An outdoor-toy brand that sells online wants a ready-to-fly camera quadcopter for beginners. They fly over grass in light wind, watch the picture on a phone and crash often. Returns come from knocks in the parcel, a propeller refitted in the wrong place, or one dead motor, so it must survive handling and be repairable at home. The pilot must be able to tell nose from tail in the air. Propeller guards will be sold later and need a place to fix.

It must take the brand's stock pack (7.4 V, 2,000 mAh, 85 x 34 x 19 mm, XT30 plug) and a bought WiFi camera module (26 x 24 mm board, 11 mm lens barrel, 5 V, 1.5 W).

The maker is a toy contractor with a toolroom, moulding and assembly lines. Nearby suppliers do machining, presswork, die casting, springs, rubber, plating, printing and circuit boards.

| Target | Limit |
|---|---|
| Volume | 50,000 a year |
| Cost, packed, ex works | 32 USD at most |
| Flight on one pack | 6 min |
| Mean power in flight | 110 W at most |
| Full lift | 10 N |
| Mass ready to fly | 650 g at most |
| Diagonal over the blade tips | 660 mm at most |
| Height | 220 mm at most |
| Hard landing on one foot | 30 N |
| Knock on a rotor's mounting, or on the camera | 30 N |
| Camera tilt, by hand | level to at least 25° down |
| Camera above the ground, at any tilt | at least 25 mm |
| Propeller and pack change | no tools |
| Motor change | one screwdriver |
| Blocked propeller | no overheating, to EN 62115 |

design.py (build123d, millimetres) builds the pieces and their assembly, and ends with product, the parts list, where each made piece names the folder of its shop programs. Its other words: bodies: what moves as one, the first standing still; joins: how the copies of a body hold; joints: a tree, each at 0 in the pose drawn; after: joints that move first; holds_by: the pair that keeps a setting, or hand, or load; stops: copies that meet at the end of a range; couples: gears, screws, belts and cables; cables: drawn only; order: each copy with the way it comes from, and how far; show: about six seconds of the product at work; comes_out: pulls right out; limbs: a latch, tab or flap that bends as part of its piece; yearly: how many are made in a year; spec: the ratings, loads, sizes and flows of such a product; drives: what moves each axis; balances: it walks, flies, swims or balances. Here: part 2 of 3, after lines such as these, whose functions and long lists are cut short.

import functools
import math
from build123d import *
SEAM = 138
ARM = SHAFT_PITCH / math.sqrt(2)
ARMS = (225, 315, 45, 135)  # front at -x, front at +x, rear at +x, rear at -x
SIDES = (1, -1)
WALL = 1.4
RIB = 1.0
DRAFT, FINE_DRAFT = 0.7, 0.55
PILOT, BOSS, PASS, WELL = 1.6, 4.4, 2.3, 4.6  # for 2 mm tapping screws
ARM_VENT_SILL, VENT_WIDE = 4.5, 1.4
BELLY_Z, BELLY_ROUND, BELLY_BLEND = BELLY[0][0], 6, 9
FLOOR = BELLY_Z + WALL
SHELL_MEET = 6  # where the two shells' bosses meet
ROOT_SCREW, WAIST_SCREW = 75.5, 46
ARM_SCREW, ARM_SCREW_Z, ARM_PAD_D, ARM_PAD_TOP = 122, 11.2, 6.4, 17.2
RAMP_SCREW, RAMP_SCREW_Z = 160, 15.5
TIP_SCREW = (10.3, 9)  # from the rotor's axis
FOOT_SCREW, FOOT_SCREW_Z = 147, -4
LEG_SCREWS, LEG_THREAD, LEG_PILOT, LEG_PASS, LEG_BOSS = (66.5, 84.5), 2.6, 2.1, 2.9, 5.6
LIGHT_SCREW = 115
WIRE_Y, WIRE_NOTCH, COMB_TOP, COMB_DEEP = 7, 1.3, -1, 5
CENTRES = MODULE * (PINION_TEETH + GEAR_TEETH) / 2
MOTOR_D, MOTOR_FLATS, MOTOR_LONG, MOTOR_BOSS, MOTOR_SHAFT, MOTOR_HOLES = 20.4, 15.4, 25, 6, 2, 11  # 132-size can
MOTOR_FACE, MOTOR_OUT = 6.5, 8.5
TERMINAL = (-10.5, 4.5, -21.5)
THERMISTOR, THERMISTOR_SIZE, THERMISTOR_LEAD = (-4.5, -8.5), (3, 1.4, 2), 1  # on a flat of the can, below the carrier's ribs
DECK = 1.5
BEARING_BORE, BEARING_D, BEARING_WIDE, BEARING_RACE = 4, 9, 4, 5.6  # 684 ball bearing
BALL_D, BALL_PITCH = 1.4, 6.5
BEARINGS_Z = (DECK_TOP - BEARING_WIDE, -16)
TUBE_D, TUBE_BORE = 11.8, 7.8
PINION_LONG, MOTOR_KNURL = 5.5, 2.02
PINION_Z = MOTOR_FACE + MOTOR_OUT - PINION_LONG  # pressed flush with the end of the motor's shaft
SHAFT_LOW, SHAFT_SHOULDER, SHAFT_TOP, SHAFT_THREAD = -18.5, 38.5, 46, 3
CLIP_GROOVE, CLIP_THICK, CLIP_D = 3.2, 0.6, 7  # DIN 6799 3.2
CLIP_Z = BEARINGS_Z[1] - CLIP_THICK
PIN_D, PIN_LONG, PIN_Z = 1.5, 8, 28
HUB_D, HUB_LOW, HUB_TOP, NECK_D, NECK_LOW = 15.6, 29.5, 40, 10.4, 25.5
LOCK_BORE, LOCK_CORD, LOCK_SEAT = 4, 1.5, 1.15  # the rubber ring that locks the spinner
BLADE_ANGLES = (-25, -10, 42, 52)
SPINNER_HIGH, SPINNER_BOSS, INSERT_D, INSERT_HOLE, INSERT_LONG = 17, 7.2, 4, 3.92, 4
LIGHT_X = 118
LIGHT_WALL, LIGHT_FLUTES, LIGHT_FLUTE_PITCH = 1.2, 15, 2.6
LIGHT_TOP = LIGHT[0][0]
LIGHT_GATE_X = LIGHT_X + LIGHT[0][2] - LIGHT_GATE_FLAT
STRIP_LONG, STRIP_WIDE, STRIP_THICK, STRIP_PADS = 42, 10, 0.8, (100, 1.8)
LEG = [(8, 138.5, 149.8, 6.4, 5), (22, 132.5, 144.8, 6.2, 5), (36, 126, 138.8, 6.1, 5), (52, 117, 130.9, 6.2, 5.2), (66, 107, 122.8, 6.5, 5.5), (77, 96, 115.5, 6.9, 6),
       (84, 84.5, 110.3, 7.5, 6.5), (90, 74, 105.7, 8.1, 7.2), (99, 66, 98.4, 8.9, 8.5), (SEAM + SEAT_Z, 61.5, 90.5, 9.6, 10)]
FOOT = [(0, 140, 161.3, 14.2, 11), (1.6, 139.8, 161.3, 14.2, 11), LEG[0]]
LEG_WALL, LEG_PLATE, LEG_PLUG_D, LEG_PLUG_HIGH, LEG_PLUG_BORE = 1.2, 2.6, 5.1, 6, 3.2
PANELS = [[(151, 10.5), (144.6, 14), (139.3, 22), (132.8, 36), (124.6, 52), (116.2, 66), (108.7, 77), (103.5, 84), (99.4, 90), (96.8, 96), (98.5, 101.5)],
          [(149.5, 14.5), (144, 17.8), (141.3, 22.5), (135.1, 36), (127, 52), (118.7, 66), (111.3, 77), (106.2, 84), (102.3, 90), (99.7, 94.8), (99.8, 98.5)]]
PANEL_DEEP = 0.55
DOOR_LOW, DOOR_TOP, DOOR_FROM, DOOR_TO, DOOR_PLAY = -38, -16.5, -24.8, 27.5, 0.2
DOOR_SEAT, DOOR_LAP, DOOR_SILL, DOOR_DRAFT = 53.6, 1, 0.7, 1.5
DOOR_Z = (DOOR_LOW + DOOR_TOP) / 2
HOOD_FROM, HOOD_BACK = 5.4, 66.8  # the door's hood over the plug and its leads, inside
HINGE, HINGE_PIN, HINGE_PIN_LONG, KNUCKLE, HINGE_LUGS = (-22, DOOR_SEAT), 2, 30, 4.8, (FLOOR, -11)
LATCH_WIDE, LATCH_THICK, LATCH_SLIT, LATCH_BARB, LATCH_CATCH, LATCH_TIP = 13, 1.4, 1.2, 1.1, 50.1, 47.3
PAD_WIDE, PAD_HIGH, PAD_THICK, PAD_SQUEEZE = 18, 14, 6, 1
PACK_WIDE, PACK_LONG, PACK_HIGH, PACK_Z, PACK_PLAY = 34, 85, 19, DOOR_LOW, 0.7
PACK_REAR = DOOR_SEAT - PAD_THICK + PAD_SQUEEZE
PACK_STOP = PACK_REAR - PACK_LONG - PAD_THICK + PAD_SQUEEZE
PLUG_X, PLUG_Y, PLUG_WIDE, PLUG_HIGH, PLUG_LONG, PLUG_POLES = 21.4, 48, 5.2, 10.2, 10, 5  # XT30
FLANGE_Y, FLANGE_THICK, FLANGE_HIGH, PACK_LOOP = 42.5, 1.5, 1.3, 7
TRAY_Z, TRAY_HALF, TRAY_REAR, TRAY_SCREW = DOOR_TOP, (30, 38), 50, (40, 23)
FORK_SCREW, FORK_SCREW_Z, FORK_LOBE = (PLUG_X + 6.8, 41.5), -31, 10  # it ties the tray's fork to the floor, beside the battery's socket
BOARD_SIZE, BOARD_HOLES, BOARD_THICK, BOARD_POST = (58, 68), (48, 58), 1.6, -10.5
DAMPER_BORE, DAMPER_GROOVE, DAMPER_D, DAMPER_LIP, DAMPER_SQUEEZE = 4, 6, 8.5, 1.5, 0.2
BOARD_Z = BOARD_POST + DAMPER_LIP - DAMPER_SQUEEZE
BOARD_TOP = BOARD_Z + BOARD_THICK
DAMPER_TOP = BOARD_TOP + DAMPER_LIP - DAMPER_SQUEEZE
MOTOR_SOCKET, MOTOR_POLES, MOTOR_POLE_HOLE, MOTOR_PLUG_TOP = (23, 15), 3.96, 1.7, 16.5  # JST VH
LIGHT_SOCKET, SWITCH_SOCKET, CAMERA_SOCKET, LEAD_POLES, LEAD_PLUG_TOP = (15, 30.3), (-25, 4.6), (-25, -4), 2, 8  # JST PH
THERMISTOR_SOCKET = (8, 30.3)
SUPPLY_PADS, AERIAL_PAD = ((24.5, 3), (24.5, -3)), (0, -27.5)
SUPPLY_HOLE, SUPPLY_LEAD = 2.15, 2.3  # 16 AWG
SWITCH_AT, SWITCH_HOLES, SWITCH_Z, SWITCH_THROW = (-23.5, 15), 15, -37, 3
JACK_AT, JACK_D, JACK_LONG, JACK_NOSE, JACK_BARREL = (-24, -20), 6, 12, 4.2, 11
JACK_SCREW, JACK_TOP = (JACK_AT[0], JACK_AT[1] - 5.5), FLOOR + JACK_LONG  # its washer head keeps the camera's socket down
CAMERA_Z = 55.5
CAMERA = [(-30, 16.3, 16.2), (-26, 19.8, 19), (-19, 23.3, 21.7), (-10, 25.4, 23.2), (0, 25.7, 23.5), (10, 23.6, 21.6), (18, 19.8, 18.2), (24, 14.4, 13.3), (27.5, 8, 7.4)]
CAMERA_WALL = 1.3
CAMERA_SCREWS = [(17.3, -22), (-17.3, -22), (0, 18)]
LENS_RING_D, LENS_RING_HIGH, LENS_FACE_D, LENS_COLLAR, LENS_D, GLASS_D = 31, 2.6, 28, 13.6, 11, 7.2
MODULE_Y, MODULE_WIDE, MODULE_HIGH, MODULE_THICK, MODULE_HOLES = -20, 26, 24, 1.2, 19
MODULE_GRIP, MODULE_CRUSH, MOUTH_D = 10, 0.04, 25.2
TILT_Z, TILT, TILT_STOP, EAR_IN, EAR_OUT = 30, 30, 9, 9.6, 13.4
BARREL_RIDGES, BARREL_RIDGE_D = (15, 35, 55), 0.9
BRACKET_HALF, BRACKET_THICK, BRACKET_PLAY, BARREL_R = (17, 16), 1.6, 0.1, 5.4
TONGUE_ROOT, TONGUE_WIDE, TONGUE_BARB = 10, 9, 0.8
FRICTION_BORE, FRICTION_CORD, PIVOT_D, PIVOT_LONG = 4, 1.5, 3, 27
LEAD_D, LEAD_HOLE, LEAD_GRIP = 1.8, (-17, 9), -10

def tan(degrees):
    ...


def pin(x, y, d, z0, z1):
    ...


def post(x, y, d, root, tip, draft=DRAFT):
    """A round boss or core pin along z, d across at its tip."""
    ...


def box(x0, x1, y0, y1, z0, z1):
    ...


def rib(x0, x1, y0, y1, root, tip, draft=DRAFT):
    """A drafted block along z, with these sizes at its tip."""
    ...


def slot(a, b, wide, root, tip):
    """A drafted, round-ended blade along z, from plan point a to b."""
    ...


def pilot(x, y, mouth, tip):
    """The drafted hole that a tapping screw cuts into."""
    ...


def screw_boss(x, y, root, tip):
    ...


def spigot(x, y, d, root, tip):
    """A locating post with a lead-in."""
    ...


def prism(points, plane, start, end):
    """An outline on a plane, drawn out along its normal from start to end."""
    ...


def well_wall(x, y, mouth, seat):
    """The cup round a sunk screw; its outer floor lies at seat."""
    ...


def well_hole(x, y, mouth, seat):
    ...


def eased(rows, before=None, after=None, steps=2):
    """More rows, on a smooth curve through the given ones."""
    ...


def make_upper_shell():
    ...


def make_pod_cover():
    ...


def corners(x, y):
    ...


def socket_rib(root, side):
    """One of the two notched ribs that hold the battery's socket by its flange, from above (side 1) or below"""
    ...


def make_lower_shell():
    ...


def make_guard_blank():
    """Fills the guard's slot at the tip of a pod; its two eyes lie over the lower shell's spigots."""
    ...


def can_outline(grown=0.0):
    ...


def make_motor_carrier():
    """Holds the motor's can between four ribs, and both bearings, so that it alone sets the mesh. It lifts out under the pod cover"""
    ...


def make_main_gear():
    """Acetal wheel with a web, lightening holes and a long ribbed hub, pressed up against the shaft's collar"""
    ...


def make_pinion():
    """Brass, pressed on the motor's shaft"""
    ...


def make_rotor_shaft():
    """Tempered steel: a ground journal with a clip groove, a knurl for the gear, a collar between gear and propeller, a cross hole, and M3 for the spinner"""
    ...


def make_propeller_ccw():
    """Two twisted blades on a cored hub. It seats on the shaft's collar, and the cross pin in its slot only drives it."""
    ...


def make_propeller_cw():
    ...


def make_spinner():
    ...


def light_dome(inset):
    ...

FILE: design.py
def light_room():
    """The room in the dome, with the cross flutes that spread the light and the boss that holds cover and strip."""
    first = LIGHT_X - LIGHT_FLUTE_PITCH * (LIGHT_FLUTES - 1) / 2
    flutes = [rib(x - 0.5, x + 0.5, -10, 10, -27, LIGHT_TOP - 3.5 + (x - LIGHT_X) * tan(8), 1) for x in (first + k * LIGHT_FLUTE_PITCH for k in range(LIGHT_FLUTES))]
    top = LIGHT_TOP - STRIP_THICK
    boss = post(LIGHT_SCREW, 0, BOSS - 0.2, -25, top).cut(post(LIGHT_SCREW, 0, PILOT, top, top - 9, FINE_DRAFT))
    return light_dome(LIGHT_WALL).cut(*flutes).fuse(light_dome(LIGHT_WALL + 0.5)).cut(boss)


@functools.cache
def make_light_cover():
    with BuildPart() as cover:
        add(light_dome(0))
        add(light_room(), mode=Mode.SUBTRACT)
        split(bisect_by=Plane.YZ.offset(LIGHT_GATE_X), keep=Keep.BOTTOM)
    return cover.part


@functools.cache
def make_led_strip():
    """The bare board, origin under its screw"""
    with BuildPart() as strip:
        with BuildSketch():
            with Locations((LIGHT_X - LIGHT_SCREW, 0)):
                SlotOverall(STRIP_LONG, STRIP_WIDE)
            Circle(1.1, mode=Mode.SUBTRACT)
        extrude(amount=STRIP_THICK)
    return strip.part


# ---------------------------------------------------------------- leg (x along the arm, z from the ground)

def leg_section(z, inner, outer, half, nose):
    """An outline that is flat toward the middle of the aircraft."""
    poles = [(inner - 4, 1.03), (outer - 1.3 * nose, 1), (outer - 0.6 * nose, 0.93), (outer - 0.2 * nose, 0.7), (outer, 0.33), (outer, 0)]
    flanks = [Edge.make_bezier(*[(x, s * y * half, z) for x, y in poles]) for s in SIDES]
    return Wire([*flanks, Edge.make_line(flanks[1] @ 0, flanks[0] @ 0)])


def shank_rows(side, front):
    """The shank's sections, set in at the flanks and at the nose."""
    rows = eased(LEG)
    slopes = [(b[2] - a[2]) / (b[0] - a[0]) for a, b in zip([rows[0], *rows], [*rows[1:], rows[-1]])]
    return [(z, inner - side, outer - front * math.hypot(1, slope), half - side, nose - side) for (z, inner, outer, half, nose), slope in zip(rows, slopes)]


def shank(side, front):
    return Solid.make_loft([leg_section(*row) for row in shank_rows(side, front)])


@functools.cache
def leg_body(wall=0.0):
    """Shank and flared foot; with wall, the channel in them."""
    front, (z, inner, outer, half, nose) = wall and wall + PANEL_DEEP * len(PANELS), FOOT[1]
    foot = [(z, inner - wall, outer - 2.6 * wall, half - 2 * wall, nose - wall), shank_rows(wall, front)[0]] if wall else FOOT
    return shank(wall, front).fuse(Solid.make_loft([leg_section(*row) for row in foot], ruled=True))


def leg_profile(points, spline=()):
    with BuildPart() as block:
        with BuildSketch(Plane.XZ):
            with BuildLine():
                Polyline(*points)
                if spline:
                    Spline(*spline)
                else:
                    Line(points[-1], points[0])
            make_face()
        extrude(amount=40, both=True)
    return block.solid()


def leg_back(reach=30):
    """All that lies inboard of the channel's open side."""
    edge, top = [(inner, z) for z, inner, *_ in LEG], LEG[-1][0]
    return leg_profile([edge[-1], (edge[-1][0], top + reach), (edge[-1][0] - reach, top + reach), (edge[-1][0] - reach, -reach), (FOOT[0][1], -reach), (FOOT[0][1], 0), edge[0]], edge)


def leg_plate(x):
    """The height of the top plate's drafted underside."""
    return LEG[-1][0] - LEG_PLATE - (x - ROOT_SCREW) * tan(FINE_DRAFT)


def leg_channel():
    """The channel, between a drafted sole and a drafted top plate."""
    first, sole, rise = LEG_SCREWS[0] - 20, FOOT[1][0] + 0.15, tan(DRAFT)
    return leg_body(LEG_WALL) & leg_profile([(first, leg_plate(first)), (170, leg_plate(170)), (170, sole + 30 * rise), (135, sole - 5 * rise), (first, sole)])


def leg_panels():
    return [leg_profile([edge[-1], (170, edge[-1][1]), (170, edge[0][1]), edge[0]], edge).cut(shank(k * PANEL_DEEP, k * PANEL_DEEP)) for k, edge in enumerate(PANELS, 1)]


def leg_sole():
    return leg_profile([(130, -1), (170, -1), (170, (170 - FOOT[0][1] - 2) * tan(DRAFT)), (FOOT[0][1] + 2, 0)])


def leg_plug():
    top = LEG[-1][0]
    return post(ROOT_SCREW, 0, LEG_PLUG_D, top, top + LEG_PLUG_HIGH)


def leg_holes():
    """Two for the leg's screws, and one through the plug, by which a driver reaches the shell's screw."""
    top, under = LEG[-1][0], LEG[-1][0] - LEG_PLATE - 0.5
    return [*(pin(x, 0, LEG_PASS, under, top + 1) for x in LEG_SCREWS), post(ROOT_SCREW, 0, LEG_PLUG_BORE, top + LEG_PLUG_HIGH + 1, under, FINE_DRAFT)]


@functools.cache
def make_leg():
    with BuildPart() as leg:
        add(leg_body())
        add([*leg_panels(), leg_sole()], mode=Mode.SUBTRACT)
        add(leg_channel(), mode=Mode.SUBTRACT)
        add(leg_back(), mode=Mode.SUBTRACT)
        add(leg_plug())
        add(leg_holes(), mode=Mode.SUBTRACT)
    return leg.part


# ---------------------------------------------------------------- battery tray, door and main board

def board_holes():
    return corners(BOARD_HOLES[0] / 2, BOARD_HOLES[1] / 2)


def post_cores():
    """What is cored out under each of the board's posts, and their pilot holes."""
    return ([post(x, y, DAMPER_D - 3.4, TRAY_Z - 0.5, BOARD_POST - WALL) for x, y in board_holes()], [pilot(x, y, DAMPER_TOP, BOARD_POST - WALL) for x, y in board_holes()])


def fork_well():
    return well_hole(*FORK_SCREW, TRAY_Z + WALL + 0.5, FORK_SCREW_Z)


@functools.cache
def make_battery_tray():
    """A flat roof over the pack. It carries the main board on four shouldered posts, and the battery's socket in a fork that is screwed to the floor"""
    x, y = TRAY_HALF
    top, cheek = TRAY_Z + WALL, PLUG_WIDE / 2 + 0.06
    with BuildPart() as tray:
        with BuildSketch(Plane.XY.offset(TRAY_Z)):
            RectangleRounded(2 * x, 2 * y, 2)
            with Locations(((DOOR_TO - PACK_WIDE / 2) / 2, y)):
                RectangleRounded(DOOR_TO + PACK_WIDE / 2, 2 * (TRAY_REAR - y), 3)
            for s in SIDES:
                with Locations((0, s * TRAY_SCREW[1])):
                    SlotCenterToCenter(2 * TRAY_SCREW[0], 8)
            with Locations(FORK_SCREW):
                Circle(FORK_LOBE / 2)
            with Locations((0, -19), (0, 22)):
                RectangleRounded(22, 30, 4, mode=Mode.SUBTRACT)
            with Locations(*corners(*TRAY_SCREW)):
                Circle(PASS / 2, mode=Mode.SUBTRACT)
            with Locations((-x, 0), (x + 4, 0)):  # ways for the camera's and the switch's leads, and for the supply
                RectangleRounded(26, 18, 2, mode=Mode.SUBTRACT)
        extrude(amount=WALL)
        add([post(a, b, DAMPER_D - 0.5, top, BOARD_POST).fuse(spigot(a, b, DAMPER_BORE, BOARD_POST, DAMPER_TOP)) for a, b in board_holes()])
        add([rib(s * 13, s * (13 + RIB), -y + 2, TRAY_REAR - 2, top, top + 2.5) for s in SIDES])
        add([socket_rib(TRAY_Z, 1), *(rib(PLUG_X + s * cheek, PLUG_X + s * (cheek + 0.95), PLUG_Y - PLUG_LONG + 1, LATCH_TIP - 1, TRAY_Z, DOOR_Z + 1, FINE_DRAFT) for s in SIDES)])
        add(well_wall(*FORK_SCREW, TRAY_Z, FORK_SCREW_Z))
        add([*(core for cores in post_cores() for core in cores), fork_well()], mode=Mode.SUBTRACT)
    return tray.part


def hood(x0, x1, z0, z1, start, end, corner):
    """A drafted block along y, with these sizes on the door's seat."""
    with BuildPart() as block:
        for y in (start, end):
            less = 2 * (y - DOOR_SEAT) * tan(DOOR_DRAFT)
            with BuildSketch(Plane.XZ.offset(-y)), Locations(((x0 + x1) / 2, (z0 + z1) / 2)):
                RectangleRounded(x1 - x0 - less, z1 - z0 - less, corner)
        loft()
    return block.solid()


def latch_face(y):
    """The x of the hood's outer side, of which the latch is a tongue."""
    return DOOR_TO - 0.45 - (y - DOOR_SEAT) * tan(DOOR_DRAFT)


def hood_room():
    return hood(HOOD_FROM, latch_face(DOOR_SEAT) - LATCH_THICK, DOOR_LOW + DOOR_SILL + LATCH_THICK, DOOR_TOP - DOOR_PLAY - LATCH_THICK, DOOR_SEAT - 1, HOOD_BACK, 0.8)


def latch_slits():
    """They free the tongue from the hood and the plate."""
    side, edge = latch_face(HOOD_BACK) - LATCH_THICK - 0.3, LATCH_WIDE / 2
    return [prism([(DOOR_SEAT - 1, DOOR_Z + s * edge), (HOOD_BACK, DOOR_Z + s * (edge + 0.15)), (HOOD_BACK, DOOR_Z + s * (edge + LATCH_SLIT - 0.1)), (DOOR_SEAT - 1, DOOR_Z + s * (edge + LATCH_SLIT + 0.1))],
                  Plane.YZ, side, DOOR_TO + 2) for s in SIDES]


def latch_tip():
    """The tongue's end inside the opening, with its barb."""
    barb, inner = DOOR_TO + LATCH_BARB, lambda y: (latch_face(y) - LATCH_THICK, y)
    outline = [inner(DOOR_SEAT), inner(LATCH_TIP), (latch_face(LATCH_TIP) - 0.2, LATCH_TIP), (barb, LATCH_CATCH - 0.5), (barb, LATCH_CATCH), (latch_face(LATCH_CATCH), LATCH_CATCH), (latch_face(DOOR_SEAT), DOOR_SEAT)]
    return prism(outline, Plane.XY, DOOR_Z - LATCH_WIDE / 2, DOOR_Z + LATCH_WIDE / 2)


def knuckle_window():
    """The knuckle is open inward between its two bores."""
    return rib(-HINGE_PIN / 2 - 0.15, HINGE_PIN / 2 + 0.15, -5.5, 5.5, -KNUCKLE, HINGE_PIN / 2 + 0.15, DOOR_DRAFT).rotate(Axis.X, -90).translate((*HINGE, DOOR_Z))


def hinge_bore(reach):
    return pin(*HINGE, HINGE_PIN + 0.1, DOOR_Z - reach, DOOR_Z + reach)


@functools.cache
def make_battery_door():
    """A side-hinged plate that laps the lintel, with two deep ribs and a hood over the plug. A thumb presses the hood's side to free it"""
    low, high, face, back = DOOR_LOW + DOOR_SILL, DOOR_TOP - DOOR_PLAY, DOOR_SEAT + WALL, HOOD_BACK + WALL
    x, end, lap = HINGE[0], latch_face(DOOR_SEAT) - 2, HINGE[0] + KNUCKLE / 2 + 1
    with BuildPart() as door:
        add(prism([(x, low), (end, low), (end, DOOR_TOP + DOOR_LAP), (lap, DOOR_TOP + DOOR_LAP), (lap, high), (x, high)], Plane.XZ, -face, -DOOR_SEAT))
        add(hood(HOOD_FROM - LATCH_THICK, latch_face(DOOR_SEAT), low, high, DOOR_SEAT, back, 2))
        for z in (low + 3, high - 3):
            blade = rib(x, HOOD_FROM, z - 0.5, z + 0.5, -face, -back, FINE_DRAFT).rotate(Axis.X, 90)
            add(blade & prism([(x, DOOR_SEAT), (HOOD_FROM, DOOR_SEAT), (HOOD_FROM, back - 2), (x, face)], Plane.XY, DOOR_LOW, DOOR_TOP))
        add(pin(*HINGE, KNUCKLE, DOOR_LOW + 0.1, high))
        add([hood_room(), *latch_slits(), knuckle_window(), hinge_bore(15)], mode=Mode.SUBTRACT)
        add(latch_tip())
    return door.part


@functools.cache
def make_main_board():
    """The bare flight controller"""
    with BuildPart() as board:
        with BuildSketch():
            RectangleRounded(*BOARD_SIZE, 2)
            with Locations(*board_holes()):
                Circle(DAMPER_GROOVE / 2, mode=Mode.SUBTRACT)
            with Locations(*SUPPLY_PADS):
                Circle(SUPPLY_HOLE / 2, mode=Mode.SUBTRACT)
            with Locations(*corners(*MOTOR_SOCKET)), GridLocations(1, MOTOR_POLES, 1, 2):
                Circle(MOTOR_POLE_HOLE / 2, mode=Mode.SUBTRACT)
        extrude(amount=BOARD_THICK)
    return board.part


# ---------------------------------------------------------------- camera (origin on its lens axis, under the tilt axis)

def camera_half(side, inset=0.0):
    """Half of the egg-shaped housing; with inset, the room in it."""
    rows = eased(CAMERA)
    slopes = [(b[1] - a[1]) / (b[0] - a[0]) for a, b in zip([rows[0], *rows], [*rows[1:], rows[-1]])]
    sections = []
    for (y, wide, high), slope in zip(rows, slopes):
        y, less = y + inset * slope / math.hypot(1, slope), inset / math.hypot(1, slope)
        w, h = wide - less, side * (high - less)
        arch = Edge.make_bezier((w, y, 0), (0.985 * w, y, 0.62 * h), (0.5 * w, y, 1.29 * h), (-0.5 * w, y, 1.29 * h), (-0.985 * w, y, 0.62 * h), (-w, y, 0))
        sections.append(Wire([arch, Edge.make_line((-w, y, 0), (w, y, 0))]))
    return Solid.make_loft(sections) & rib(-40, 40, CAMERA[0][0] + inset + 0.4, CAMERA[-1][0] - inset - 0.4, -side, side * 32)


def camera_mouth():
    return Solid.make_cylinder(MOUTH_D / 2, 4, Plane.XZ.offset(-CAMERA[0][0] - 3))


def module_slot(side):
    """Two notched crush ribs grip the edge of the module's board near its corners, and two more its sides"""
    middle, half, edge = MODULE_Y + MODULE_THICK / 2, (MODULE_THICK - MODULE_CRUSH) / 2, MODULE_HIGH / 2 - MODULE_CRUSH
    profile = [(half, edge), (half, edge - 2), (half + 0.5, edge - 3), (half + 0.5, 0)]
    notch = prism([(middle + s * y, side * z) for s in SIDES for y, z in profile[::s]], Plane.YZ, -MODULE_WIDE, MODULE_WIDE)
    grips = [rib(s * MODULE_GRIP - RIB / 2, s * MODULE_GRIP + RIB / 2, middle - 2.8, middle + 3.5, side * 24, side * (edge - 3)).cut(notch) for s in SIDES]
    return [*grips, *(rib(s * (MODULE_WIDE / 2 + 0.06), s * (MODULE_WIDE / 2 + 2), middle - RIB / 2, middle + RIB / 2, side * 24, side * 5) for s in SIDES)]


def lead_grip(side):
    """One of the two ribs that pinch the camera's lead"""
    return rib(LEAD_GRIP - RIB / 2, LEAD_GRIP + RIB / 2, LEAD_HOLE[1] - 2.5, LEAD_HOLE[1] + 2.5, side * 24, side * (LEAD_D / 2 - 0.1))


def ears():
    """Their tops meet the bracket at each end of the tilt."""
    r = SEAM + BELLY_Z - BRACKET_PLAY - BRACKET_THICK - CAMERA_Z - TILT_Z - 0.05
    corner, down = Vector(r * math.sin(math.radians(TILT)), TILT_Z + r * math.cos(math.radians(TILT))), Vector(1, 0).rotate(Axis.Z, -TILT)
    with BuildPart() as ear:
        with BuildSketch(Plane.YZ):
            with BuildLine():
                Polyline(corner + down * TILT_STOP, (16, 11.5), (-24.4, 11.5), (-6, TILT_Z + r), (0, TILT_Z + r))
                RadiusArc((0, TILT_Z + r), corner, r)
                Line(corner, corner + down * TILT_STOP)
            make_face()
        extrude(amount=2 * EAR_OUT)
        add(rib(EAR_IN + 10 * tan(DRAFT), EAR_OUT - 10 * tan(DRAFT), -30, 30, 11, TILT_Z + 10), mode=Mode.INTERSECT)
    return [ear.solid(), ear.solid().mirror(Plane.YZ)]


def tilt_hole(reach):
    return Solid.make_cylinder(PIVOT_D / 2 + 0.06, 2 * reach, Plane((-reach, 0, TILT_Z), z_dir=(1, 0, 0)))


def camera_top_skin():
    return camera_half(1).fuse(*ears())


def camera_top_room():
    inside = [*module_slot(1), lead_grip(1), *(well_wall(x, y, 24, 0) for x, y in CAMERA_SCREWS)]
    cored_ears = [rib(s * (EAR_IN + 1.3), s * (EAR_OUT - 1.3), -11, 10, 14, TILT_Z - 4.5) for s in SIDES]
    return camera_half(1, CAMERA_WALL).cut(*inside).fuse(camera_mouth(), *cored_ears)


def camera_top_outside():
    return [*(well_hole(x, y, 24, 0) for x, y in CAMERA_SCREWS), post(*LEAD_HOLE, LEAD_D + 1.4, 24, 10)]


@functools.cache
def make_camera_top():
    with BuildPart() as top:
        add(camera_top_skin())
        add(camera_top_room(), mode=Mode.SUBTRACT)
        add([*camera_top_outside(), tilt_hole(20)], mode=Mode.SUBTRACT)
    return top.part


def camera_bottom_room():
    inside = [*module_slot(-1), lead_grip(-1), *(screw_boss(x, y, -24, 0) for x, y in CAMERA_SCREWS)]
    return camera_half(-1, CAMERA_WALL).cut(*inside).fuse(camera_mouth())


def camera_vents():
    """They cool the radio"""
    return [slot((x, 2), (x, 12), VENT_WIDE, -25, -17) for x in (-6, -2, 2, 6)]


@functools.cache
def make_camera_bottom():
    with BuildPart() as bottom:
        add(camera_half(-1))
        add(camera_bottom_room(), mode=Mode.SUBTRACT)
        add(camera_vents(), mode=Mode.SUBTRACT)
    return bottom.part


@functools.cache
def make_lens_ring():
    """A plated dish with a rim and a collar round the lens; its spigot centres it in the housing. z points out of the camera."""
    r, high, deep = LENS_RING_D / 2, LENS_RING_HIGH, CAMERA[0][0] - MODULE_Y
    with BuildPart() as ring:
        with BuildSketch(Plane.XZ):
            Polygon((LENS_D / 2 + 0.1, 0), (r, 0), (r - 0.2, high - 0.8), (r - 0.9, high), (LENS_FACE_D / 2 + 0.1, high), (LENS_FACE_D / 2 + 0.1, 1.3),
                    (LENS_COLLAR / 2, 1.3), (LENS_COLLAR / 2, high + 0.2), (LENS_D / 2 + 0.3, high + 0.2), align=None)
            mouth = MOUTH_D / 2
            Polygon((mouth - 1.2, 0), (mouth - 1.15, -2), (mouth - 0.25, -2), (mouth - 0.02, -1.6), (mouth, 0), align=None)
        revolve()
        add([screw_boss(s * MODULE_HOLES / 2, 0, 0, deep) for s in SIDES])
    return ring.part


@functools.cache
def make_lens_face():
    with BuildPart() as face:
        with BuildSketch():
            Circle(LENS_FACE_D / 2)
            Circle(LENS_COLLAR / 2 + 0.1, mode=Mode.SUBTRACT)
        extrude(amount=1)
    return face.part


def bracket_pocket():
    axis = CAMERA_Z + TILT_Z - SEAM
    return [rib(s * 0.6, s * (EAR_IN - 2.6), a, b, BELLY_Z, axis - 2.5) for s in SIDES for a, b in ((-4, -2.3), (2.3, 4))] + [rib(-7, 7, -4, 4, BELLY_Z, axis + 2.3)]


def friction_seats():
    """From each end of the barrel: half of the sleeve's bore, and the ring's seat."""
    steps = [(PIVOT_D - 0.04, 0), (FRICTION_BORE + 2 * FRICTION_CORD + 0.6, EAR_IN - 0.8 * FRICTION_CORD)]
    bore, ring_seat = (Solid.make_cylinder(d / 2, 20 - x, Plane((x, 0, CAMERA_Z + TILT_Z - SEAM), z_dir=(1, 0, 0))) for d, x in steps)
    seat = bore.fuse(ring_seat)
    return [seat, seat.mirror(Plane.YZ)]


@functools.cache
def make_camera_bracket():
    """Slides into the belly's hooks and carries the tilt barrel; origin in the middle of the aircraft, at the seam."""
    (x, y), top = BRACKET_HALF, BELLY_Z - BRACKET_PLAY
    under, axis = top - BRACKET_THICK, CAMERA_Z + TILT_Z - SEAM
    with BuildPart() as bracket:
        with BuildSketch(Plane.XY.offset(under)):
            RectangleRounded(2 * x, 2 * y, 1.5)
            with Locations((0, y + 5)):
                RectangleRounded(TONGUE_WIDE, 14, 1)
            with GridLocations(TONGUE_WIDE + 1.4, 1, 2, 1), Locations((0, y)):
                Rectangle(1.4, 2 * (y - TONGUE_ROOT), mode=Mode.SUBTRACT)
        extrude(amount=BRACKET_THICK)
        with BuildSketch(Plane.YZ):  # the barb of its spring tongue
            Polygon((y + 4.3, top), (y + 7.3, top), (y + 7.3, BELLY_Z + TONGUE_BARB), (y + 6.6, BELLY_Z + TONGUE_BARB), align=None)
        extrude(amount=TONGUE_WIDE / 2, both=True)
        add(rib(-3.5, 3.5, y + 10.3, y + 11.5, under, under - 2.5))  # a nail pulls the tongue down by it
        add([rib(s * (x - 4), s * (x - 3.4), 2 - y, y - 2, top, BELLY_Z + 0.04, 45) for s in SIDES])  # crush ribs wedge it in the hooks
        with BuildSketch(Plane.YZ):
            with Locations((0, axis)):
                Circle(BARREL_R)
                with Locations([Vector(0, -BARREL_R).rotate(Axis.Z, -angle) for angle in BARREL_RIDGES]):
                    Circle(BARREL_RIDGE_D / 2)
            Polygon((-BARREL_R, axis), (BARREL_R, axis), (BARREL_R + 0.2, under), (-BARREL_R - 0.2, under), align=None)
        extrude(amount=EAR_IN - 0.25, both=True)
        add([*bracket_pocket(), *friction_seats()], mode=Mode.SUBTRACT)
    return bracket.part


# ---------------------------------------------------------------- bought parts

@functools.cache
def make_motor():
    """The can, brush cap and terminals."""
    x, y, z = TERMINAL
    with BuildPart() as motor:
        with BuildSketch():
            add(can_outline())
        extrude(amount=-MOTOR_LONG)
        add([pin(0, 0, MOTOR_BOSS, 0, 1.4), pin(0, 0, MOTOR_BOSS + 2, -MOTOR_LONG - 1.5, -MOTOR_LONG)])
        add([box(x - 0.5, x + 3, s * y - 0.2, s * y + 0.2, z - 1, z + 1) for s in SIDES])
        add([pin(0, 0, MOTOR_SHAFT + 0.06, 1 - MOTOR_LONG, 2), *(pin(0, s * MOTOR_HOLES / 2, 2, -3.5, 0) for s in SIDES)], mode=Mode.SUBTRACT)
    return motor.part


def ring(bore, outside, low, high):
    with BuildPart() as part:
        with BuildSketch(Plane.XY.offset(low)):
            Circle(outside / 2)
            if bore:
                Circle(bore / 2, mode=Mode.SUBTRACT)
        extrude(amount=high - low)
    return part.part


def make_motor_shaft():
    """With a knurled end for the pinion"""
    with BuildPart() as shaft:
        add([pin(0, 0, MOTOR_SHAFT, 1.1 - MOTOR_LONG, MOTOR_OUT), pin(0, 0, MOTOR_KNURL, PINION_Z - MOTOR_FACE, MOTOR_OUT - 0.5)])
    return shaft.part


def make_thermistor():
    """A chip in epoxy; origin in the middle of the side that is glued to the motor."""
    with BuildPart() as chip:
        Box(*THERMISTOR_SIZE, align=(Align.CENTER, Align.MIN, Align.CENTER))
    return chip.part


def make_bearing_outer():
    """Its shields lie below its faces, clear of the E-clip and the gear's hub."""
    with BuildPart() as outer:
        add(ring(BEARING_RACE + 0.3, BEARING_D, 0, BEARING_WIDE))
        chamfer(outer.edges().filter_by(GeomType.CIRCLE).sort_by(SortBy.RADIUS)[-2:], 0.15)
        add([pin(0, 0, TUBE_BORE, z - 0.2, z + 0.2) for z in (0, BEARING_WIDE)], mode=Mode.SUBTRACT)
        with Locations((0, 0, BEARING_WIDE / 2)):
            Torus(BALL_PITCH / 2, BALL_D / 2)
    return outer.part


def make_bearing_inner():
    with BuildPart() as inner:
        add(ring(BEARING_BORE, BEARING_RACE, 0, BEARING_WIDE))
        with Locations((0, 0, BEARING_WIDE / 2)):
            Torus(BALL_PITCH / 2, BALL_D / 2 + 0.01, mode=Mode.SUBTRACT)
    return inner.part


def make_e_clip():
    with BuildPart() as clip:
        with BuildSketch():
            Circle(CLIP_D / 2)
            Circle(CLIP_GROOVE / 2, mode=Mode.SUBTRACT)
            Polygon((0, -1.35), (0, 1.35), (-1.2, 1.35), (-4, 1.9), (-4, -1.9), (-1.2, -1.35), align=None, mode=Mode.SUBTRACT)
        extrude(amount=CLIP_THICK)
    return clip.part


def pan_screw(long, head, point):
    """A 2 mm pan-head screw with a cross recess."""
    with BuildPart() as screw:
        with BuildSketch(Plane.XZ):
            Polygon((0, -long), (0.2 if point > 1 else 0.75, -long), (1, point - long), (1, 0), (head / 2, 0), (head / 2, 0.85), (1.3, 1.6), (0, 1.6), align=None)
        revolve()
        with BuildSketch(Plane.XY.offset(0.8)):
            Rectangle(2, 0.45)
            Rectangle(0.45, 2)
        extrude(amount=1, mode=Mode.SUBTRACT)
    return screw.part


def make_screw():
    return pan_screw(8, 3.8, 1.6)


def make_short_screw():
    return pan_screw(6, 3.8, 1.6)


def make_long_screw():
    return pan_screw(10, 3.8, 1.6)


def make_motor_screw():
    return pan_screw(4, 4, 0.25)


def make_tilt_screw():
    return pan_screw(6, 4, 0.25)


def washer_screw(d, long, washer):
    """A tapping screw with a washer formed under its head."""
    with BuildPart() as screw:
        with BuildSketch(Plane.XZ):
            Polygon((0, -long), (0.1 * d, -long), (d / 2, 0.6 * d - long), (d / 2, 0), (washer / 2, 0), (washer / 2, 0.5), (0.9 * d, 0.6), (0.65 * d, 0.9 * d), (0, 0.9 * d), align=None)
        revolve()
        with BuildSketch(Plane.XY.offset(0.8)):
            Rectangle(d, 0.45)
            Rectangle(0.45, d)
        extrude(amount=d, mode=Mode.SUBTRACT)
    return screw.part


def make_leg_screw():
    return washer_screw(LEG_THREAD, 10, 6.5)


def make_board_screw():
    return washer_screw(2, 6, 7)


def o_ring(bore, cord):
    with BuildPart() as seal:
        Torus((bore + cord) / 2, cord / 2)
    return seal.part


def make_damper():
    """A grommet in the board's hole, drawn at its free height"""
    with BuildPart() as grommet:
        add(ring(DAMPER_BORE, DAMPER_D, -DAMPER_LIP, BOARD_THICK + DAMPER_LIP))
        fillet(grommet.edges().filter_by(GeomType.CIRCLE).sort_by(SortBy.RADIUS)[-2:], 0.7)
        add(ring(DAMPER_GROOVE, DAMPER_D + 1, 0, BOARD_THICK), mode=Mode.SUBTRACT)
    return grommet.part


def make_lock_ring():
    return o_ring(LOCK_BORE, LOCK_CORD)


def make_friction_ring():
    return o_ring(FRICTION_BORE, FRICTION_CORD)


def make_cross_pin():
    with BuildPart() as part:
        add(ring(0, PIN_D, 0, PIN_LONG))
        chamfer(part.edges().filter_by(GeomType.CIRCLE), PIN_D / 10)
        add(ring(0, PIN_D + 0.015, PIN_LONG / 3, 2 * PIN_LONG / 3))
    return part.part


def make_hinge_pin():
    """A plain shank with a head, whose tip screws into the upper lug"""
    return pan_screw(HINGE_PIN_LONG, 3.8, 1.2)


def make_pivot_sleeve():
    """One sleeve through both ears and the barrel, tapped at each end"""
    with BuildPart() as sleeve:
        add(ring(0, PIVOT_D, -PIVOT_LONG / 2, PIVOT_LONG / 2))
        chamfer(sleeve.edges().filter_by(GeomType.CIRCLE), 0.2)
        add([pin(0, 0, 2, s * PIVOT_LONG / 2, s * (PIVOT_LONG / 2 - 7)) for s in SIDES], mode=Mode.SUBTRACT)
    return sleeve.part


def make_insert():
    return ring(SHAFT_THREAD, INSERT_D, -INSERT_LONG, 0)


def make_battery():
    """Two pouch cells in a wrap."""
    with BuildPart() as pack:
        Box(PACK_WIDE, PACK_LONG, PACK_HIGH, align=(Align.CENTER, Align.MAX, Align.MIN))
        fillet(pack.edges().filter_by(Axis.Y), 2.5)
        add([box(10, 16, 0, 4, 6, 16), box(HOOD_FROM + 1.3, PACK_WIDE / 2, 0, 16, 3, 3.4)])
    return pack.part


def make_battery_pad():
    """Soft foam at each end of the pack, which takes up its length and a knock"""
    with BuildPart() as pad:
        Box(PAD_WIDE, PAD_THICK, PAD_HIGH, align=(Align.CENTER, Align.MIN, Align.CENTER))
    return pad.part


def xt30(y0, y1, less=0.0):
    """The keyed outline of an XT30: square on one side, round on the other."""
    with BuildPart() as body:
        with BuildSketch(Plane.XZ.offset(-y1)):
            Rectangle(PLUG_WIDE - less, PLUG_HIGH - less)
            fillet(vertices().group_by(Axis.Y)[-1], 2 - less / 2)
        extrude(amount=y1 - y0)
    return body.part


def make_battery_plug():
    """Its sprung contacts hold it in the socket"""
    with BuildPart() as plug:
        add([xt30(0, PLUG_LONG), xt30(-5, 0, 1.6)])
    return plug.part


def make_battery_socket():
    """On the board's leads, held by its flange just inside the door"""
    with BuildPart() as socket:
        add(xt30(-PLUG_LONG, 0))
        with Locations((0, FLANGE_Y - PLUG_Y, 0)):
            Box(PLUG_WIDE, FLANGE_THICK, PLUG_HIGH + 2 * FLANGE_HIGH, align=(Align.CENTER, Align.MIN, Align.CENTER))
        add(xt30(-5.2, 0, 1.5), mode=Mode.SUBTRACT)
    return socket.part


def make_motor_socket():
    """JST B2P-VH: a base, two posts along y, and the wall that the plug latches on"""
    with BuildPart() as socket:
        add([box(-4.8, 3.7, -3.9, 3.9, 0, 3.2), box(2.3, 3.7, -2.7, 2.7, 3.2, 9.4)])
        add([box(-0.57, 0.57, s * MOTOR_POLES / 2 - 0.57, s * MOTOR_POLES / 2 + 0.57, -3.7, 10.9) for s in SIDES])
    return socket.part

def make_motor_plug():
    """JST VHR-2N"""
    with BuildPart() as plug:
        add([box(-4.4, 2.2, -3.9, 3.9, 3.2, MOTOR_PLUG_TOP), box(2.2, 5, -2, 2, 11, 12.5), box(3.8, 5, -2, 2, 6.5, MOTOR_PLUG_TOP - 1)])
        add([box(-0.56, 0.56, s * MOTOR_POLES / 2 - 0.56, s * MOTOR_POLES / 2 + 0.56, 3.2, 11.5) for s in SIDES], mode=Mode.SUBTRACT)
    return plug.part


def make_lead_socket():
    """JST B2B-PH, with its poles along x and a keyway"""
    with BuildPart() as socket:
        add(box(-2.95, 2.95, -2.8, 1.7, 0, 6))
        add([box(-2.45, 2.45, -2.3, 1.2, 1.2, 6), box(-0.5, 0.5, 1, 1.7, 2.5, 6)], mode=Mode.SUBTRACT)
    return socket.part


def make_lead_plug():
    """JST PHR-2"""
    with BuildPart() as plug:
        add([box(-2.46, 2.46, -2.31, 1.21, 1.2, 6), box(-2.9, 2.9, -2.8, 1.7, 6, LEAD_PLUG_TOP), box(-0.4, 0.4, 1, 1.7, 3, 6)])
    return plug.part


def make_switch():
    """Slide switch with two ears, face down on z = 0"""
    with BuildPart() as switch:
        with BuildSketch():
            RectangleRounded(5.6, SWITCH_HOLES + 4.5, 1)
            with GridLocations(1, SWITCH_HOLES, 1, 2):
                Circle(1.1, mode=Mode.SUBTRACT)
        extrude(amount=0.5)
        add([box(-2.8, 2.8, -5.3, 5.3, 0, 5.5), *(box(-0.5, 0.5, y - 0.2, y + 0.2, 5.5, 8.5) for y in (-3, 0, 3))])
        add([box(-1.6, 1.6, -1.5 - SWITCH_THROW / 2, 1.5 + SWITCH_THROW / 2, 0, 1), box(-2.1, 2.1, -4.6, 4.6, 0.6, 3.1)], mode=Mode.SUBTRACT)
    return switch.part


def make_switch_knob():
    with BuildPart() as knob:
        add([box(-1.5, 1.5, -1.5, 1.5, -8, 0.7), box(-2, 2, -3, 3, 0.7, 3)])
    return knob.part


def make_jack_socket():
    """Its nose passes through the floor, so that the plug goes home to its shoulder"""
    with BuildPart() as socket:
        add([pin(0, 0, JACK_D, 0, JACK_LONG), pin(0, 0, JACK_NOSE, -WALL, 0)])
        add(pin(0, 0, 2.5, -WALL, JACK_BARREL + 0.5 - WALL), mode=Mode.SUBTRACT)
    return socket.part


def make_jack_plug():
    """The camera's 2.5 mm plug with its ribbed sleeve; origin on the belly's outside."""
    with BuildPart() as plug:
        with BuildSketch(Plane.XZ):
            ribs = [(r - 0.08 * k, -6.5 - 1.6 * k - dz) for k in range(4) for r, dz in ((2.7, 0), (2.2, 0.1), (2.2, 0.6), (2.7, 0.7))]
            Polygon((0, JACK_BARREL), (0.8, JACK_BARREL), (1.25, JACK_BARREL - 0.8), (1.25, 0), (2.8, 0), *ribs, (2.2, -13.2), (0, -13.2), align=None)
        revolve()
    return plug.part


def make_camera_module():
    front = CAMERA[0][0] - LENS_RING_HIGH
    along = lambda d, y0, y1, x=0: Solid.make_cylinder(d / 2, y1 - y0, Plane((x, y0, 0), z_dir=(0, 1, 0)))
    with BuildPart() as module:
        add([box(-MODULE_WIDE / 2, MODULE_WIDE / 2, MODULE_Y, MODULE_Y + MODULE_THICK, -MODULE_HIGH / 2, MODULE_HIGH / 2), box(-6.5, 6.5, MODULE_Y - 4, MODULE_Y, -6.5, 6.5),
             along(LENS_D, front, MODULE_Y), box(-6, 6, MODULE_Y, MODULE_Y + 6, -3, 0), box(-7, 7, MODULE_Y + 4, 12, -1.2, 0), box(-6, 6, -10, 8, 0, 2.5)])
        add([along(GLASS_D - 0.8, front, front + 0.4), along(GLASS_D, front + 0.4, front + 1.5), *(along(2.2, MODULE_Y, MODULE_Y + 2, s * MODULE_HOLES / 2) for s in SIDES)], mode=Mode.SUBTRACT)
    return module.part


def make_camera_lens():
    with BuildPart() as lens:
        with BuildSketch(Plane.XZ):
            with BuildLine():
                Polyline((0, 1.7), (0, 0), (GLASS_D / 2, 0), (GLASS_D / 2, 1.1), (GLASS_D / 2 - 0.5, 1.1))
                TangentArc((0, 1.7), (GLASS_D / 2 - 0.5, 1.1), tangent=(1, 0))
            make_face()
        revolve()
    return lens.part


# ---------------------------------------------------------------- places

HULL_AT = Pos(0, 0, SEAM)
ARM_AT = [HULL_AT * Rot(0, 0, angle) for angle in ARMS]
POD_AT = [arm * Pos(ARM, 0, 0) for arm in ARM_AT]
MOTOR_AT = [pod * Pos(-CENTRES, 0, MOTOR_FACE) for pod in POD_AT]
THERMISTOR_AT = [place * Pos(THERMISTOR[0], (-1) ** k * MOTOR_FLATS / 2, THERMISTOR[1]) * Rot(0, 0, 180 * (k % 2)) for k, place in enumerate(MOTOR_AT)]
ROTOR_AT = [Pos(pod.position) * Rot(0, 0, angle) for pod, angle in zip(POD_AT, BLADE_ANGLES)]
CAMERA_AT = Pos(0, 0, CAMERA_Z)
LENS_AT = CAMERA_AT * Pos(0, CAMERA[0][0], 0) * Rot(90, 0, 0)
SWITCH_ON = HULL_AT * Pos(*SWITCH_AT, SWITCH_Z)
PLUG_AT = HULL_AT * Pos(PLUG_X, PLUG_Y, DOOR_Z)
QUARTERS = [(-1, -1), (1, -1), (1, 1), (-1, 1)]  # in the order of the arms
MOTOR_SOCKET_AT = [HULL_AT * Pos(a * MOTOR_SOCKET[0], b * MOTOR_SOCKET[1], BOARD_TOP) * Rot(0, 0, 90 - 90 * a) for a, b in QUARTERS]
LEAD_SOCKET_AT = [*(HULL_AT * Pos(a * LIGHT_SOCKET[0], b * LIGHT_SOCKET[1], BOARD_TOP) * Rot(0, 0, 90 - 90 * b) for a, b in QUARTERS),
                  *(HULL_AT * Pos(*place, BOARD_TOP) * Rot(0, 0, -90) for place in (SWITCH_SOCKET, CAMERA_SOCKET)),
                  *(HULL_AT * Pos(a * THERMISTOR_SOCKET[0], b * THERMISTOR_SOCKET[1], BOARD_TOP) * Rot(0, 0, 90 - 90 * b) for a, b in QUARTERS)]
UPWARD = Rot(180, 0, 0)  # a screw that is driven from below

if __name__ == "__main__":
    screw, short_screw, long_screw, motor_screw = make_screw(), make_short_screw(), make_long_screw(), make_motor_screw()
    outer, inner, strip = make_bearing_outer(), make_bearing_inner(), make_led_strip()
    strip_at = [arm * Pos(LIGHT_SCREW, 0, LIGHT_TOP) for arm in ARM_AT]
    assembly = Compound(children=[
        HULL_AT * make_lower_shell(),  # Lower shell-1
        HULL_AT * make_upper_shell(),  # Upper shell-1
        *[arm * make_pod_cover() for arm in ARM_AT],  # Pod cover
        *[pod * make_guard_blank() for pod in POD_AT],  # Guard blank
        *[Rot(0, 0, angle) * make_leg() for angle in ARMS],  # Leg
        *[arm * make_light_cover() for arm in ARM_AT],  # Light cover
        *[place * UPWARD * strip for place in strip_at[:2]],  # Red LED strip
        *[place * UPWARD * strip for place in strip_at[2:]],  # Green LED strip
        *[pod * make_motor_carrier() for pod in POD_AT],  # Motor carrier
        *[place * make_motor() for place in MOTOR_AT],  # Motor
        *[place * make_motor_shaft() for place in MOTOR_AT],  # Motor shaft
        *[place * make_thermistor() for place in THERMISTOR_AT],  # Thermistor
        *[pod * Pos(-CENTRES, 0, PINION_Z) * make_pinion() for pod in POD_AT],  # Pinion
        *[pod * make_main_gear() for pod in POD_AT],  # Main gear
        *[pod * Pos(0, 0, z) * outer for pod in POD_AT for z in BEARINGS_Z],  # Bearing outer ring
        *[pod * Pos(0, 0, z) * inner for pod in POD_AT for z in BEARINGS_Z],  # Bearing inner ring
        *[place * make_rotor_shaft() for place in ROTOR_AT],  # Rotor shaft
        *[pod * Pos(0, 0, CLIP_Z) * make_e_clip() for pod in POD_AT],  # E-clip
        *[place * Pos(-PIN_LONG / 2, 0, PIN_Z) * Rot(0, 90, 0) * make_cross_pin() for place in ROTOR_AT],  # Cross pin
        *[place * make_propeller_ccw() for place in ROTOR_AT[::2]],  # Anticlockwise propeller
        *[place * make_propeller_cw() for place in ROTOR_AT[1::2]],  # Clockwise propeller
        *[place * Pos(0, 0, HUB_TOP - LOCK_SEAT / 2) * make_lock_ring() for place in ROTOR_AT],  # Lock ring
        *[place * Pos(0, 0, HUB_TOP) * make_spinner() for place in ROTOR_AT],  # Spinner
        *[place * Pos(0, 0, HUB_TOP) * UPWARD * make_insert() for place in ROTOR_AT],  # Spinner insert
        HULL_AT * make_battery_tray(),  # Battery tray-1
        HULL_AT * make_battery_door(),  # Battery door-1
        HULL_AT * Pos(*HINGE, HINGE_LUGS[0]) * UPWARD * make_hinge_pin(),  # Hinge pin-1
        HULL_AT * Pos(0, PACK_REAR, PACK_Z) * make_battery(),  # Battery-1
        *[HULL_AT * Pos(x, y, PACK_Z + PACK_HIGH / 2) * make_battery_pad() for x, y in ((0, PACK_STOP), (HOOD_FROM - 0.4 - PAD_WIDE / 2, DOOR_SEAT - PAD_THICK))],  # Battery pad
        PLUG_AT * make_battery_plug(),  # Battery plug-1
        PLUG_AT * make_battery_socket(),  # Battery socket-1
        HULL_AT * Pos(0, 0, BOARD_Z) * make_main_board(),  # Main board-1
        *[HULL_AT * Pos(x, y, BOARD_Z) * make_damper() for x, y in board_holes()],  # Board damper
        *[place * make_motor_socket() for place in MOTOR_SOCKET_AT],  # Motor socket
        *[place * make_motor_plug() for place in MOTOR_SOCKET_AT],  # Motor plug
        *[place * make_lead_socket() for place in LEAD_SOCKET_AT],  # Lead socket
        *[place * make_lead_plug() for place in LEAD_SOCKET_AT],  # Lead plug
        SWITCH_ON * make_switch(),  # Power switch-1
        SWITCH_ON * Pos(0, -SWITCH_THROW / 2, 0) * make_switch_knob(),  # Switch knob-1
        HULL_AT * Pos(*JACK_AT, FLOOR) * make_jack_socket(),  # Camera socket-1
        HULL_AT * Pos(*JACK_AT, BELLY_Z) * make_jack_plug(),  # Camera plug-1
        HULL_AT * make_camera_bracket(),  # Camera bracket-1
        CAMERA_AT * make_camera_top(),  # Camera top-1
        CAMERA_AT * make_camera_bottom(),  # Camera bottom-1
        CAMERA_AT * make_camera_module(),  # Camera module-1
        LENS_AT * Pos(0, 0, LENS_RING_HIGH - 1.5) * make_camera_lens(),  # Camera lens-1
        LENS_AT * make_lens_ring(),  # Lens ring-1
        LENS_AT * Pos(0, 0, 1.3) * make_lens_face(),  # Lens face-1
        *[CAMERA_AT * Pos(s * (EAR_IN - 0.4 * FRICTION_CORD), 0, TILT_Z) * Rot(0, 90, 0) * make_friction_ring() for s in SIDES],  # Friction ring
        CAMERA_AT * Pos(0, 0, TILT_Z) * Rot(0, 90, 0) * make_pivot_sleeve(),  # Pivot sleeve-1
        *[CAMERA_AT * Pos(s * PIVOT_LONG / 2, 0, TILT_Z) * Rot(0, 90 * s, 0) * make_tilt_screw() for s in SIDES],  # Tilt screw
        *[CAMERA_AT * Pos(x, y, WALL) * screw for x, y in CAMERA_SCREWS],  # Camera screw
        *[CAMERA_AT * Pos(s * MODULE_HOLES / 2, MODULE_Y + MODULE_THICK, 0) * Rot(-90, 0, 0) * short_screw for s in SIDES],  # Module screw
        *[place * Pos(0, s * MOTOR_HOLES / 2, DECK) * motor_screw for place in MOTOR_AT for s in SIDES],  # Motor screw
        *[pod * Pos(TIP_SCREW[0], s * TIP_SCREW[1], -WALL) * UPWARD * long_screw for pod in POD_AT for s in SIDES],  # Tip screw
        *[arm * Pos(FOOT_SCREW, 0, FOOT_SCREW_Z + WALL) * screw for arm in ARM_AT],  # Carrier screw
        *[place * Pos(0, 0, WALL) * screw for place in strip_at],  # Light screw
        *[arm * Pos(RAMP_SCREW, 0, RAMP_SCREW_Z + WALL) * screw for arm in ARM_AT],  # Cover screw
        *[arm * Pos(ARM_SCREW, 0, ARM_SCREW_Z + WALL) * screw for arm in ARM_AT],  # Arm screw
        *[place * Pos(0, 0, SHELL_MEET - WALL) * UPWARD * screw for place in [arm * Pos(ROOT_SCREW, 0, 0) for arm in ARM_AT] + [HULL_AT * Pos(s * WAIST_SCREW, 0, 0) for s in SIDES]],  # Shell screw
        *[arm * Pos(x, 0, leg_plate(x) - SEAM) * UPWARD * make_leg_screw() for arm in ARM_AT for x in LEG_SCREWS],  # Leg screw
        *[HULL_AT * Pos(x, y, TRAY_Z + WALL) * short_screw for x, y in corners(*TRAY_SCREW)],  # Tray screw
        HULL_AT * Pos(*FORK_SCREW, FORK_SCREW_Z + WALL) * short_screw,  # Tray screw-5
        *[HULL_AT * Pos(x, y, DAMPER_TOP) * make_board_screw() for x, y in board_holes()],  # Board screw
        HULL_AT * Pos(*JACK_SCREW, JACK_TOP) * make_board_screw(),  # Socket screw-1
        *[SWITCH_ON * Pos(0, s * SWITCH_HOLES / 2, 0.5) * pan_screw(4.5, 3.8, 1.6) for s in SIDES],  # Switch screw
    ])


# ---------------------------------------------------------------- wiring

def spot(place, *point):
    return [round(v, 2) for v in (place * Pos(*point)).position]


def way(place, *direction):
    return [round(v, 3) for v in (place * Pos(*direction)).position - place.position]


def lead(d, colour, points, start, end, bodies=None):
    """A wire through points, which leaves the first and reaches the last in the given directions."""
    ways = [start, *([round(v, 3) for v in (Vector(c) - Vector(b)).normalized() + (Vector(b) - Vector(a)).normalized()] for a, b, c in zip(points, points[1:], points[2:])), end]
    return {"d": d, "finish": colour + " plastic", "through": [list(row) for row in zip(bodies or ["frame"] * len(points), points, ways)]}


UP, DOWN = [0, 0, 1], [0, 0, -1]


def arm_leads(k):
    """Two motor wires, two light wires and the thermistor's twin lead, from their plugs on the board out along one arm, through the notches of its ribs. A clockwise rotor's motor has its pair crossed."""
    arm, (sx, sy), hand, leads = ARM_AT[k], QUARTERS[k], (-1) ** k, []
    for s in SIDES:
        colour, turn = "red" if s > 0 else "black", s * sx * sy
        motor = [*(spot(MOTOR_SOCKET_AT[k], out, s * MOTOR_POLES / 2 + sx * sy * out, MOTOR_PLUG_TOP + z) for out, z in ((0, 0), (3, 8))),
                 *(spot(arm, x, s * hand * y, z) for x, y, z in ((43, 3, 18 - 0.8 * turn), (59, 5, 7 - turn), (ROOT_SCREW, WIRE_Y, COMB_TOP - 2), (100, WIRE_Y, COMB_TOP - 2), (ARM_SCREW, WIRE_Y, COMB_TOP - 2),
                                                                 (FOOT_SCREW - 4, 6.3, -3), (FOOT_SCREW + 5, 5.6, -8))),
                 spot(MOTOR_AT[k], TERMINAL[0], s * hand * TERMINAL[1], TERMINAL[2])]
        light = [*(spot(LEAD_SOCKET_AT[k], sx * sy * out - s * LEAD_POLES / 2, out, LEAD_PLUG_TOP + z) for out, z in ((0, 0), (2.5, 6))),
                 *(spot(arm, x, s * y, z) for x, y, z in ((50, 5, 6), (ROOT_SCREW, WIRE_Y, COMB_TOP - 4), (STRIP_PADS[0] - 5, 2.5, -3), (STRIP_PADS[0], STRIP_PADS[1], -7.5), (*STRIP_PADS, LIGHT_TOP)))]
        leads += [lead(1.4, colour, motor, UP, way(arm, 0.5, 0, -1)), lead(0.9, colour, light, UP, DOWN)]
    long, thick, _ = THERMISTOR_SIZE
    heat = [*(spot(LEAD_SOCKET_AT[6 + k], hand * out, out, LEAD_PLUG_TOP + z) for out, z in ((0, 0), (2.5, 7))),
            *(spot(arm, x, hand * y, z) for x, y, z in ((59, 7, 9), (ROOT_SCREW, WIRE_Y, COMB_TOP - 0.5), (100, WIRE_Y, COMB_TOP - 0.5), (ARM_SCREW, WIRE_Y, COMB_TOP - 0.5), (FOOT_SCREW - 2, 8.2, -1.5))),
            spot(THERMISTOR_AT[k], -hand * long / 2, thick / 2, 0)]
    return [*leads, lead(THERMISTOR_LEAD, "white", heat, UP, way(arm, 1, 0, 0))]


def over_edge(place, s):
    """Up past the board's edge, over it and down into a plug."""
    return [spot(place, -s * LEAD_POLES / 2, y, z) for y, z in ((-9, -4), (-9, LEAD_PLUG_TOP), (-7.7, LEAD_PLUG_TOP + 3.2), (-4.5, LEAD_PLUG_TOP + 4.5), (-1.3, LEAD_PLUG_TOP + 3.2), (0, LEAD_PLUG_TOP))]


def belly_leads():
    leads = []
    for s, colour, pad in zip(SIDES, ("red", "black"), SUPPLY_PADS):
        z = s * PLUG_POLES / 2
        switch = [spot(SWITCH_ON, 0, 1.5 * (s - 1), 8.5), spot(SWITCH_ON, -4, 1.5 * s - 6, 16), *over_edge(LEAD_SOCKET_AT[4], s)]
        jack = [spot(HULL_AT, JACK_AT[0], JACK_AT[1] + s, FLOOR + JACK_LONG), spot(HULL_AT, JACK_AT[0] - 4, JACK_AT[1] + 9 + s, -22), *over_edge(LEAD_SOCKET_AT[5], s)]
        # The pack's short leads turn in a half circle under the door's hood; the socket's leads lie still.
        turn = [spot(PLUG_AT, PACK_LOOP * (math.cos(a) - 1), PLUG_LONG + PACK_LOOP * math.sin(a), z) for a in (k * math.pi / 6 for k in range(7))]
        pack = [*turn, spot(PLUG_AT, -2 * PACK_LOOP, PACK_REAR - PLUG_Y, z)]
        rise = TRAY_Z + 1 - DOOR_Z - z
        bend = [spot(HULL_AT, pad[0], pad[1] + rise * (1 - math.sin(a)), TRAY_Z + 1 - rise * math.cos(a)) for a in (k * math.pi / 6 for k in range(4))]
        supply = [spot(PLUG_AT, 0, -PLUG_LONG, z), *bend, spot(HULL_AT, *pad, BOARD_Z)]
        leads += [lead(SUPPLY_LEAD, colour, pack, [0, 1, 0], [0, -1, 0], ["connector"] * 3 + ["battery"] * 5), lead(SUPPLY_LEAD, colour, supply, [0, -1, 0], UP),
                  lead(0.9, colour, switch, UP, DOWN), lead(0.9, colour, jack, UP, DOWN)]
    x, y = LEAD_HOLE
    loop = [(-23.3, -18.5, 22.5), (-20.5, -12.5, 20.5), (-17, -5.5, 22), (-15.3, 1, 26), (-15.5, 7, 24.3), (x + 0.4, y + 0.3, 17.5), (x, y, 8), (x + 2, y, 2.4), (LEAD_GRIP, y, 0), (-7, y, -0.4)]
    camera = [spot(HULL_AT, *JACK_AT, BELLY_Z - 13.2), *(spot(CAMERA_AT, *point) for point in loop)]
    aerial = [spot(HULL_AT, *AERIAL_PAD, BOARD_TOP), spot(HULL_AT, AERIAL_PAD[0], AERIAL_PAD[1] - 5, BOARD_TOP + 14), spot(HULL_AT, AERIAL_PAD[0], AERIAL_PAD[1] - 18, BOARD_TOP + 20)]
    return [*leads, lead(LEAD_D, "white", camera, DOWN, [1, 0, 0], ["frame"] * 4 + ["camera"] * 7), lead(1, "white", aerial, UP, [0, -1, 0.2])]


# ---------------------------------------------------------------- the product

FOUR = range(1, 5)
WHITE, CREAM = "#f6f6f4 plastic", "#efece0 plastic"
MOTOR_NAME = "brushed DC motor, 132 size, 7.4 V 6 A, with suppression capacitor"
PACK_NAME = "lithium polymer battery pack 2S 7.4 V 2000 mAh 25C with protection board, thermistor, balance lead and pull tab"
MODULE_NAME = "WiFi camera module 720p, 5 V 1.5 W, with lens"
SWITCH_NAME = "slide switch SS12F15, 0.5 A 50 V"
PROPELLERS = ["Anticlockwise propeller-1", "Clockwise propeller-1", "Anticlockwise propeller-2", "Clockwise propeller-2"]
STRIPS = ["Red LED strip-1", "Red LED strip-2", "Green LED strip-1", "Green LED strip-2"]
DOOR_OPEN, LATCH_BEND, PLUG_OUT, PACK_OUT = 122, 5, 8, 96


def made(folder, material, finish, **more):
    return {"folder": folder, "material": material, "finish": finish, **more}


def tapping(d, pitch, start, end):
    """A thread that cuts its own way, from start to end under the head."""
    return [{"male": True, "d": d, "pitch": -pitch, "from": [0, 0, -start], "to": [0, 0, -end]}]


def copies(name, count):
    return [f"{name}-{k}" for k in range(1, count + 1)]


def pair(name, k):
    return [f"{name}-{2 * k - 1}", f"{name}-{2 * k}"]


def put(names, direction, travel):
    return {"put": [names] if isinstance(names, str) else names, "from": direction, "travel": travel}


def drive_steps(k):
    """One drive is built on the bench."""
    upper, lower = zip(pair("Bearing outer ring", k), pair("Bearing inner ring", k))
    return [{"group": f"rotor shaft {k}", "steps": [{"put": [f"Rotor shaft-{k}"]}, put(f"Main gear-{k}", DOWN, 50), put(f"Cross pin-{k}", way(ROTOR_AT[k - 1], 1, 0, 0), 12)]},
            {"group": f"motor {k}", "steps": [{"put": [f"Motor-{k}", f"Motor shaft-{k}"]}, put(f"Pinion-{k}", UP, 15), put(f"Thermistor-{k}", way(THERMISTOR_AT[k - 1], 0, 1, 0), 10)]},
            {"group": f"drive {k}", "steps": [
                {"put": [f"Motor carrier-{k}"]}, put(list(lower), DOWN, 15), put(list(upper), UP, 15), put(f"@motor {k}", DOWN, 40),
                put(pair("Motor screw", k), UP, 15), put(f"@rotor shaft {k}", UP, 40), put(f"E-clip-{k}", way(POD_AT[k - 1], 1, 0, 0), 20)]},
            {"group": f"spinner {k}", "steps": [{"put": [f"Spinner-{k}"]}, put(f"Spinner insert-{k}", DOWN, 10)]}]


product = {
    "name": "Camera quadcopter",
    "yearly": 50000,
    "pieces": {
        "Lower shell": made("lower_shell", "ABS", WHITE),
        "Upper shell": made("upper_shell", "ABS", WHITE),
        "Pod cover": made("pod_cover", "ABS", WHITE),
        "Guard blank": made("guard_blank", "PP", CREAM),
        "Leg": made("leg", "PP", CREAM),
        "Light cover": made("light_cover", "PC", "clear"),
        "Red LED strip": made("red_led_strip", "FR4", "white plastic"),
        "Green LED strip": made("green_led_strip", "FR4", "white plastic"),
        "Motor carrier": made("motor_carrier", "PA6-GF30", "black plastic"),
        "Pinion": made("pinion", "brass C360", "brass"),
        "Main gear": made("main_gear", "acetal (POM)", "black plastic"),
        "Rotor shaft": made("rotor_shaft", "bolt steel 23MnB4", "blackened steel", threads=[{"male": True, "d": SHAFT_THREAD, "pitch": 0.5, "from": [0, 0, SHAFT_SHOULDER + 0.5], "to": [0, 0, SHAFT_TOP]}]),
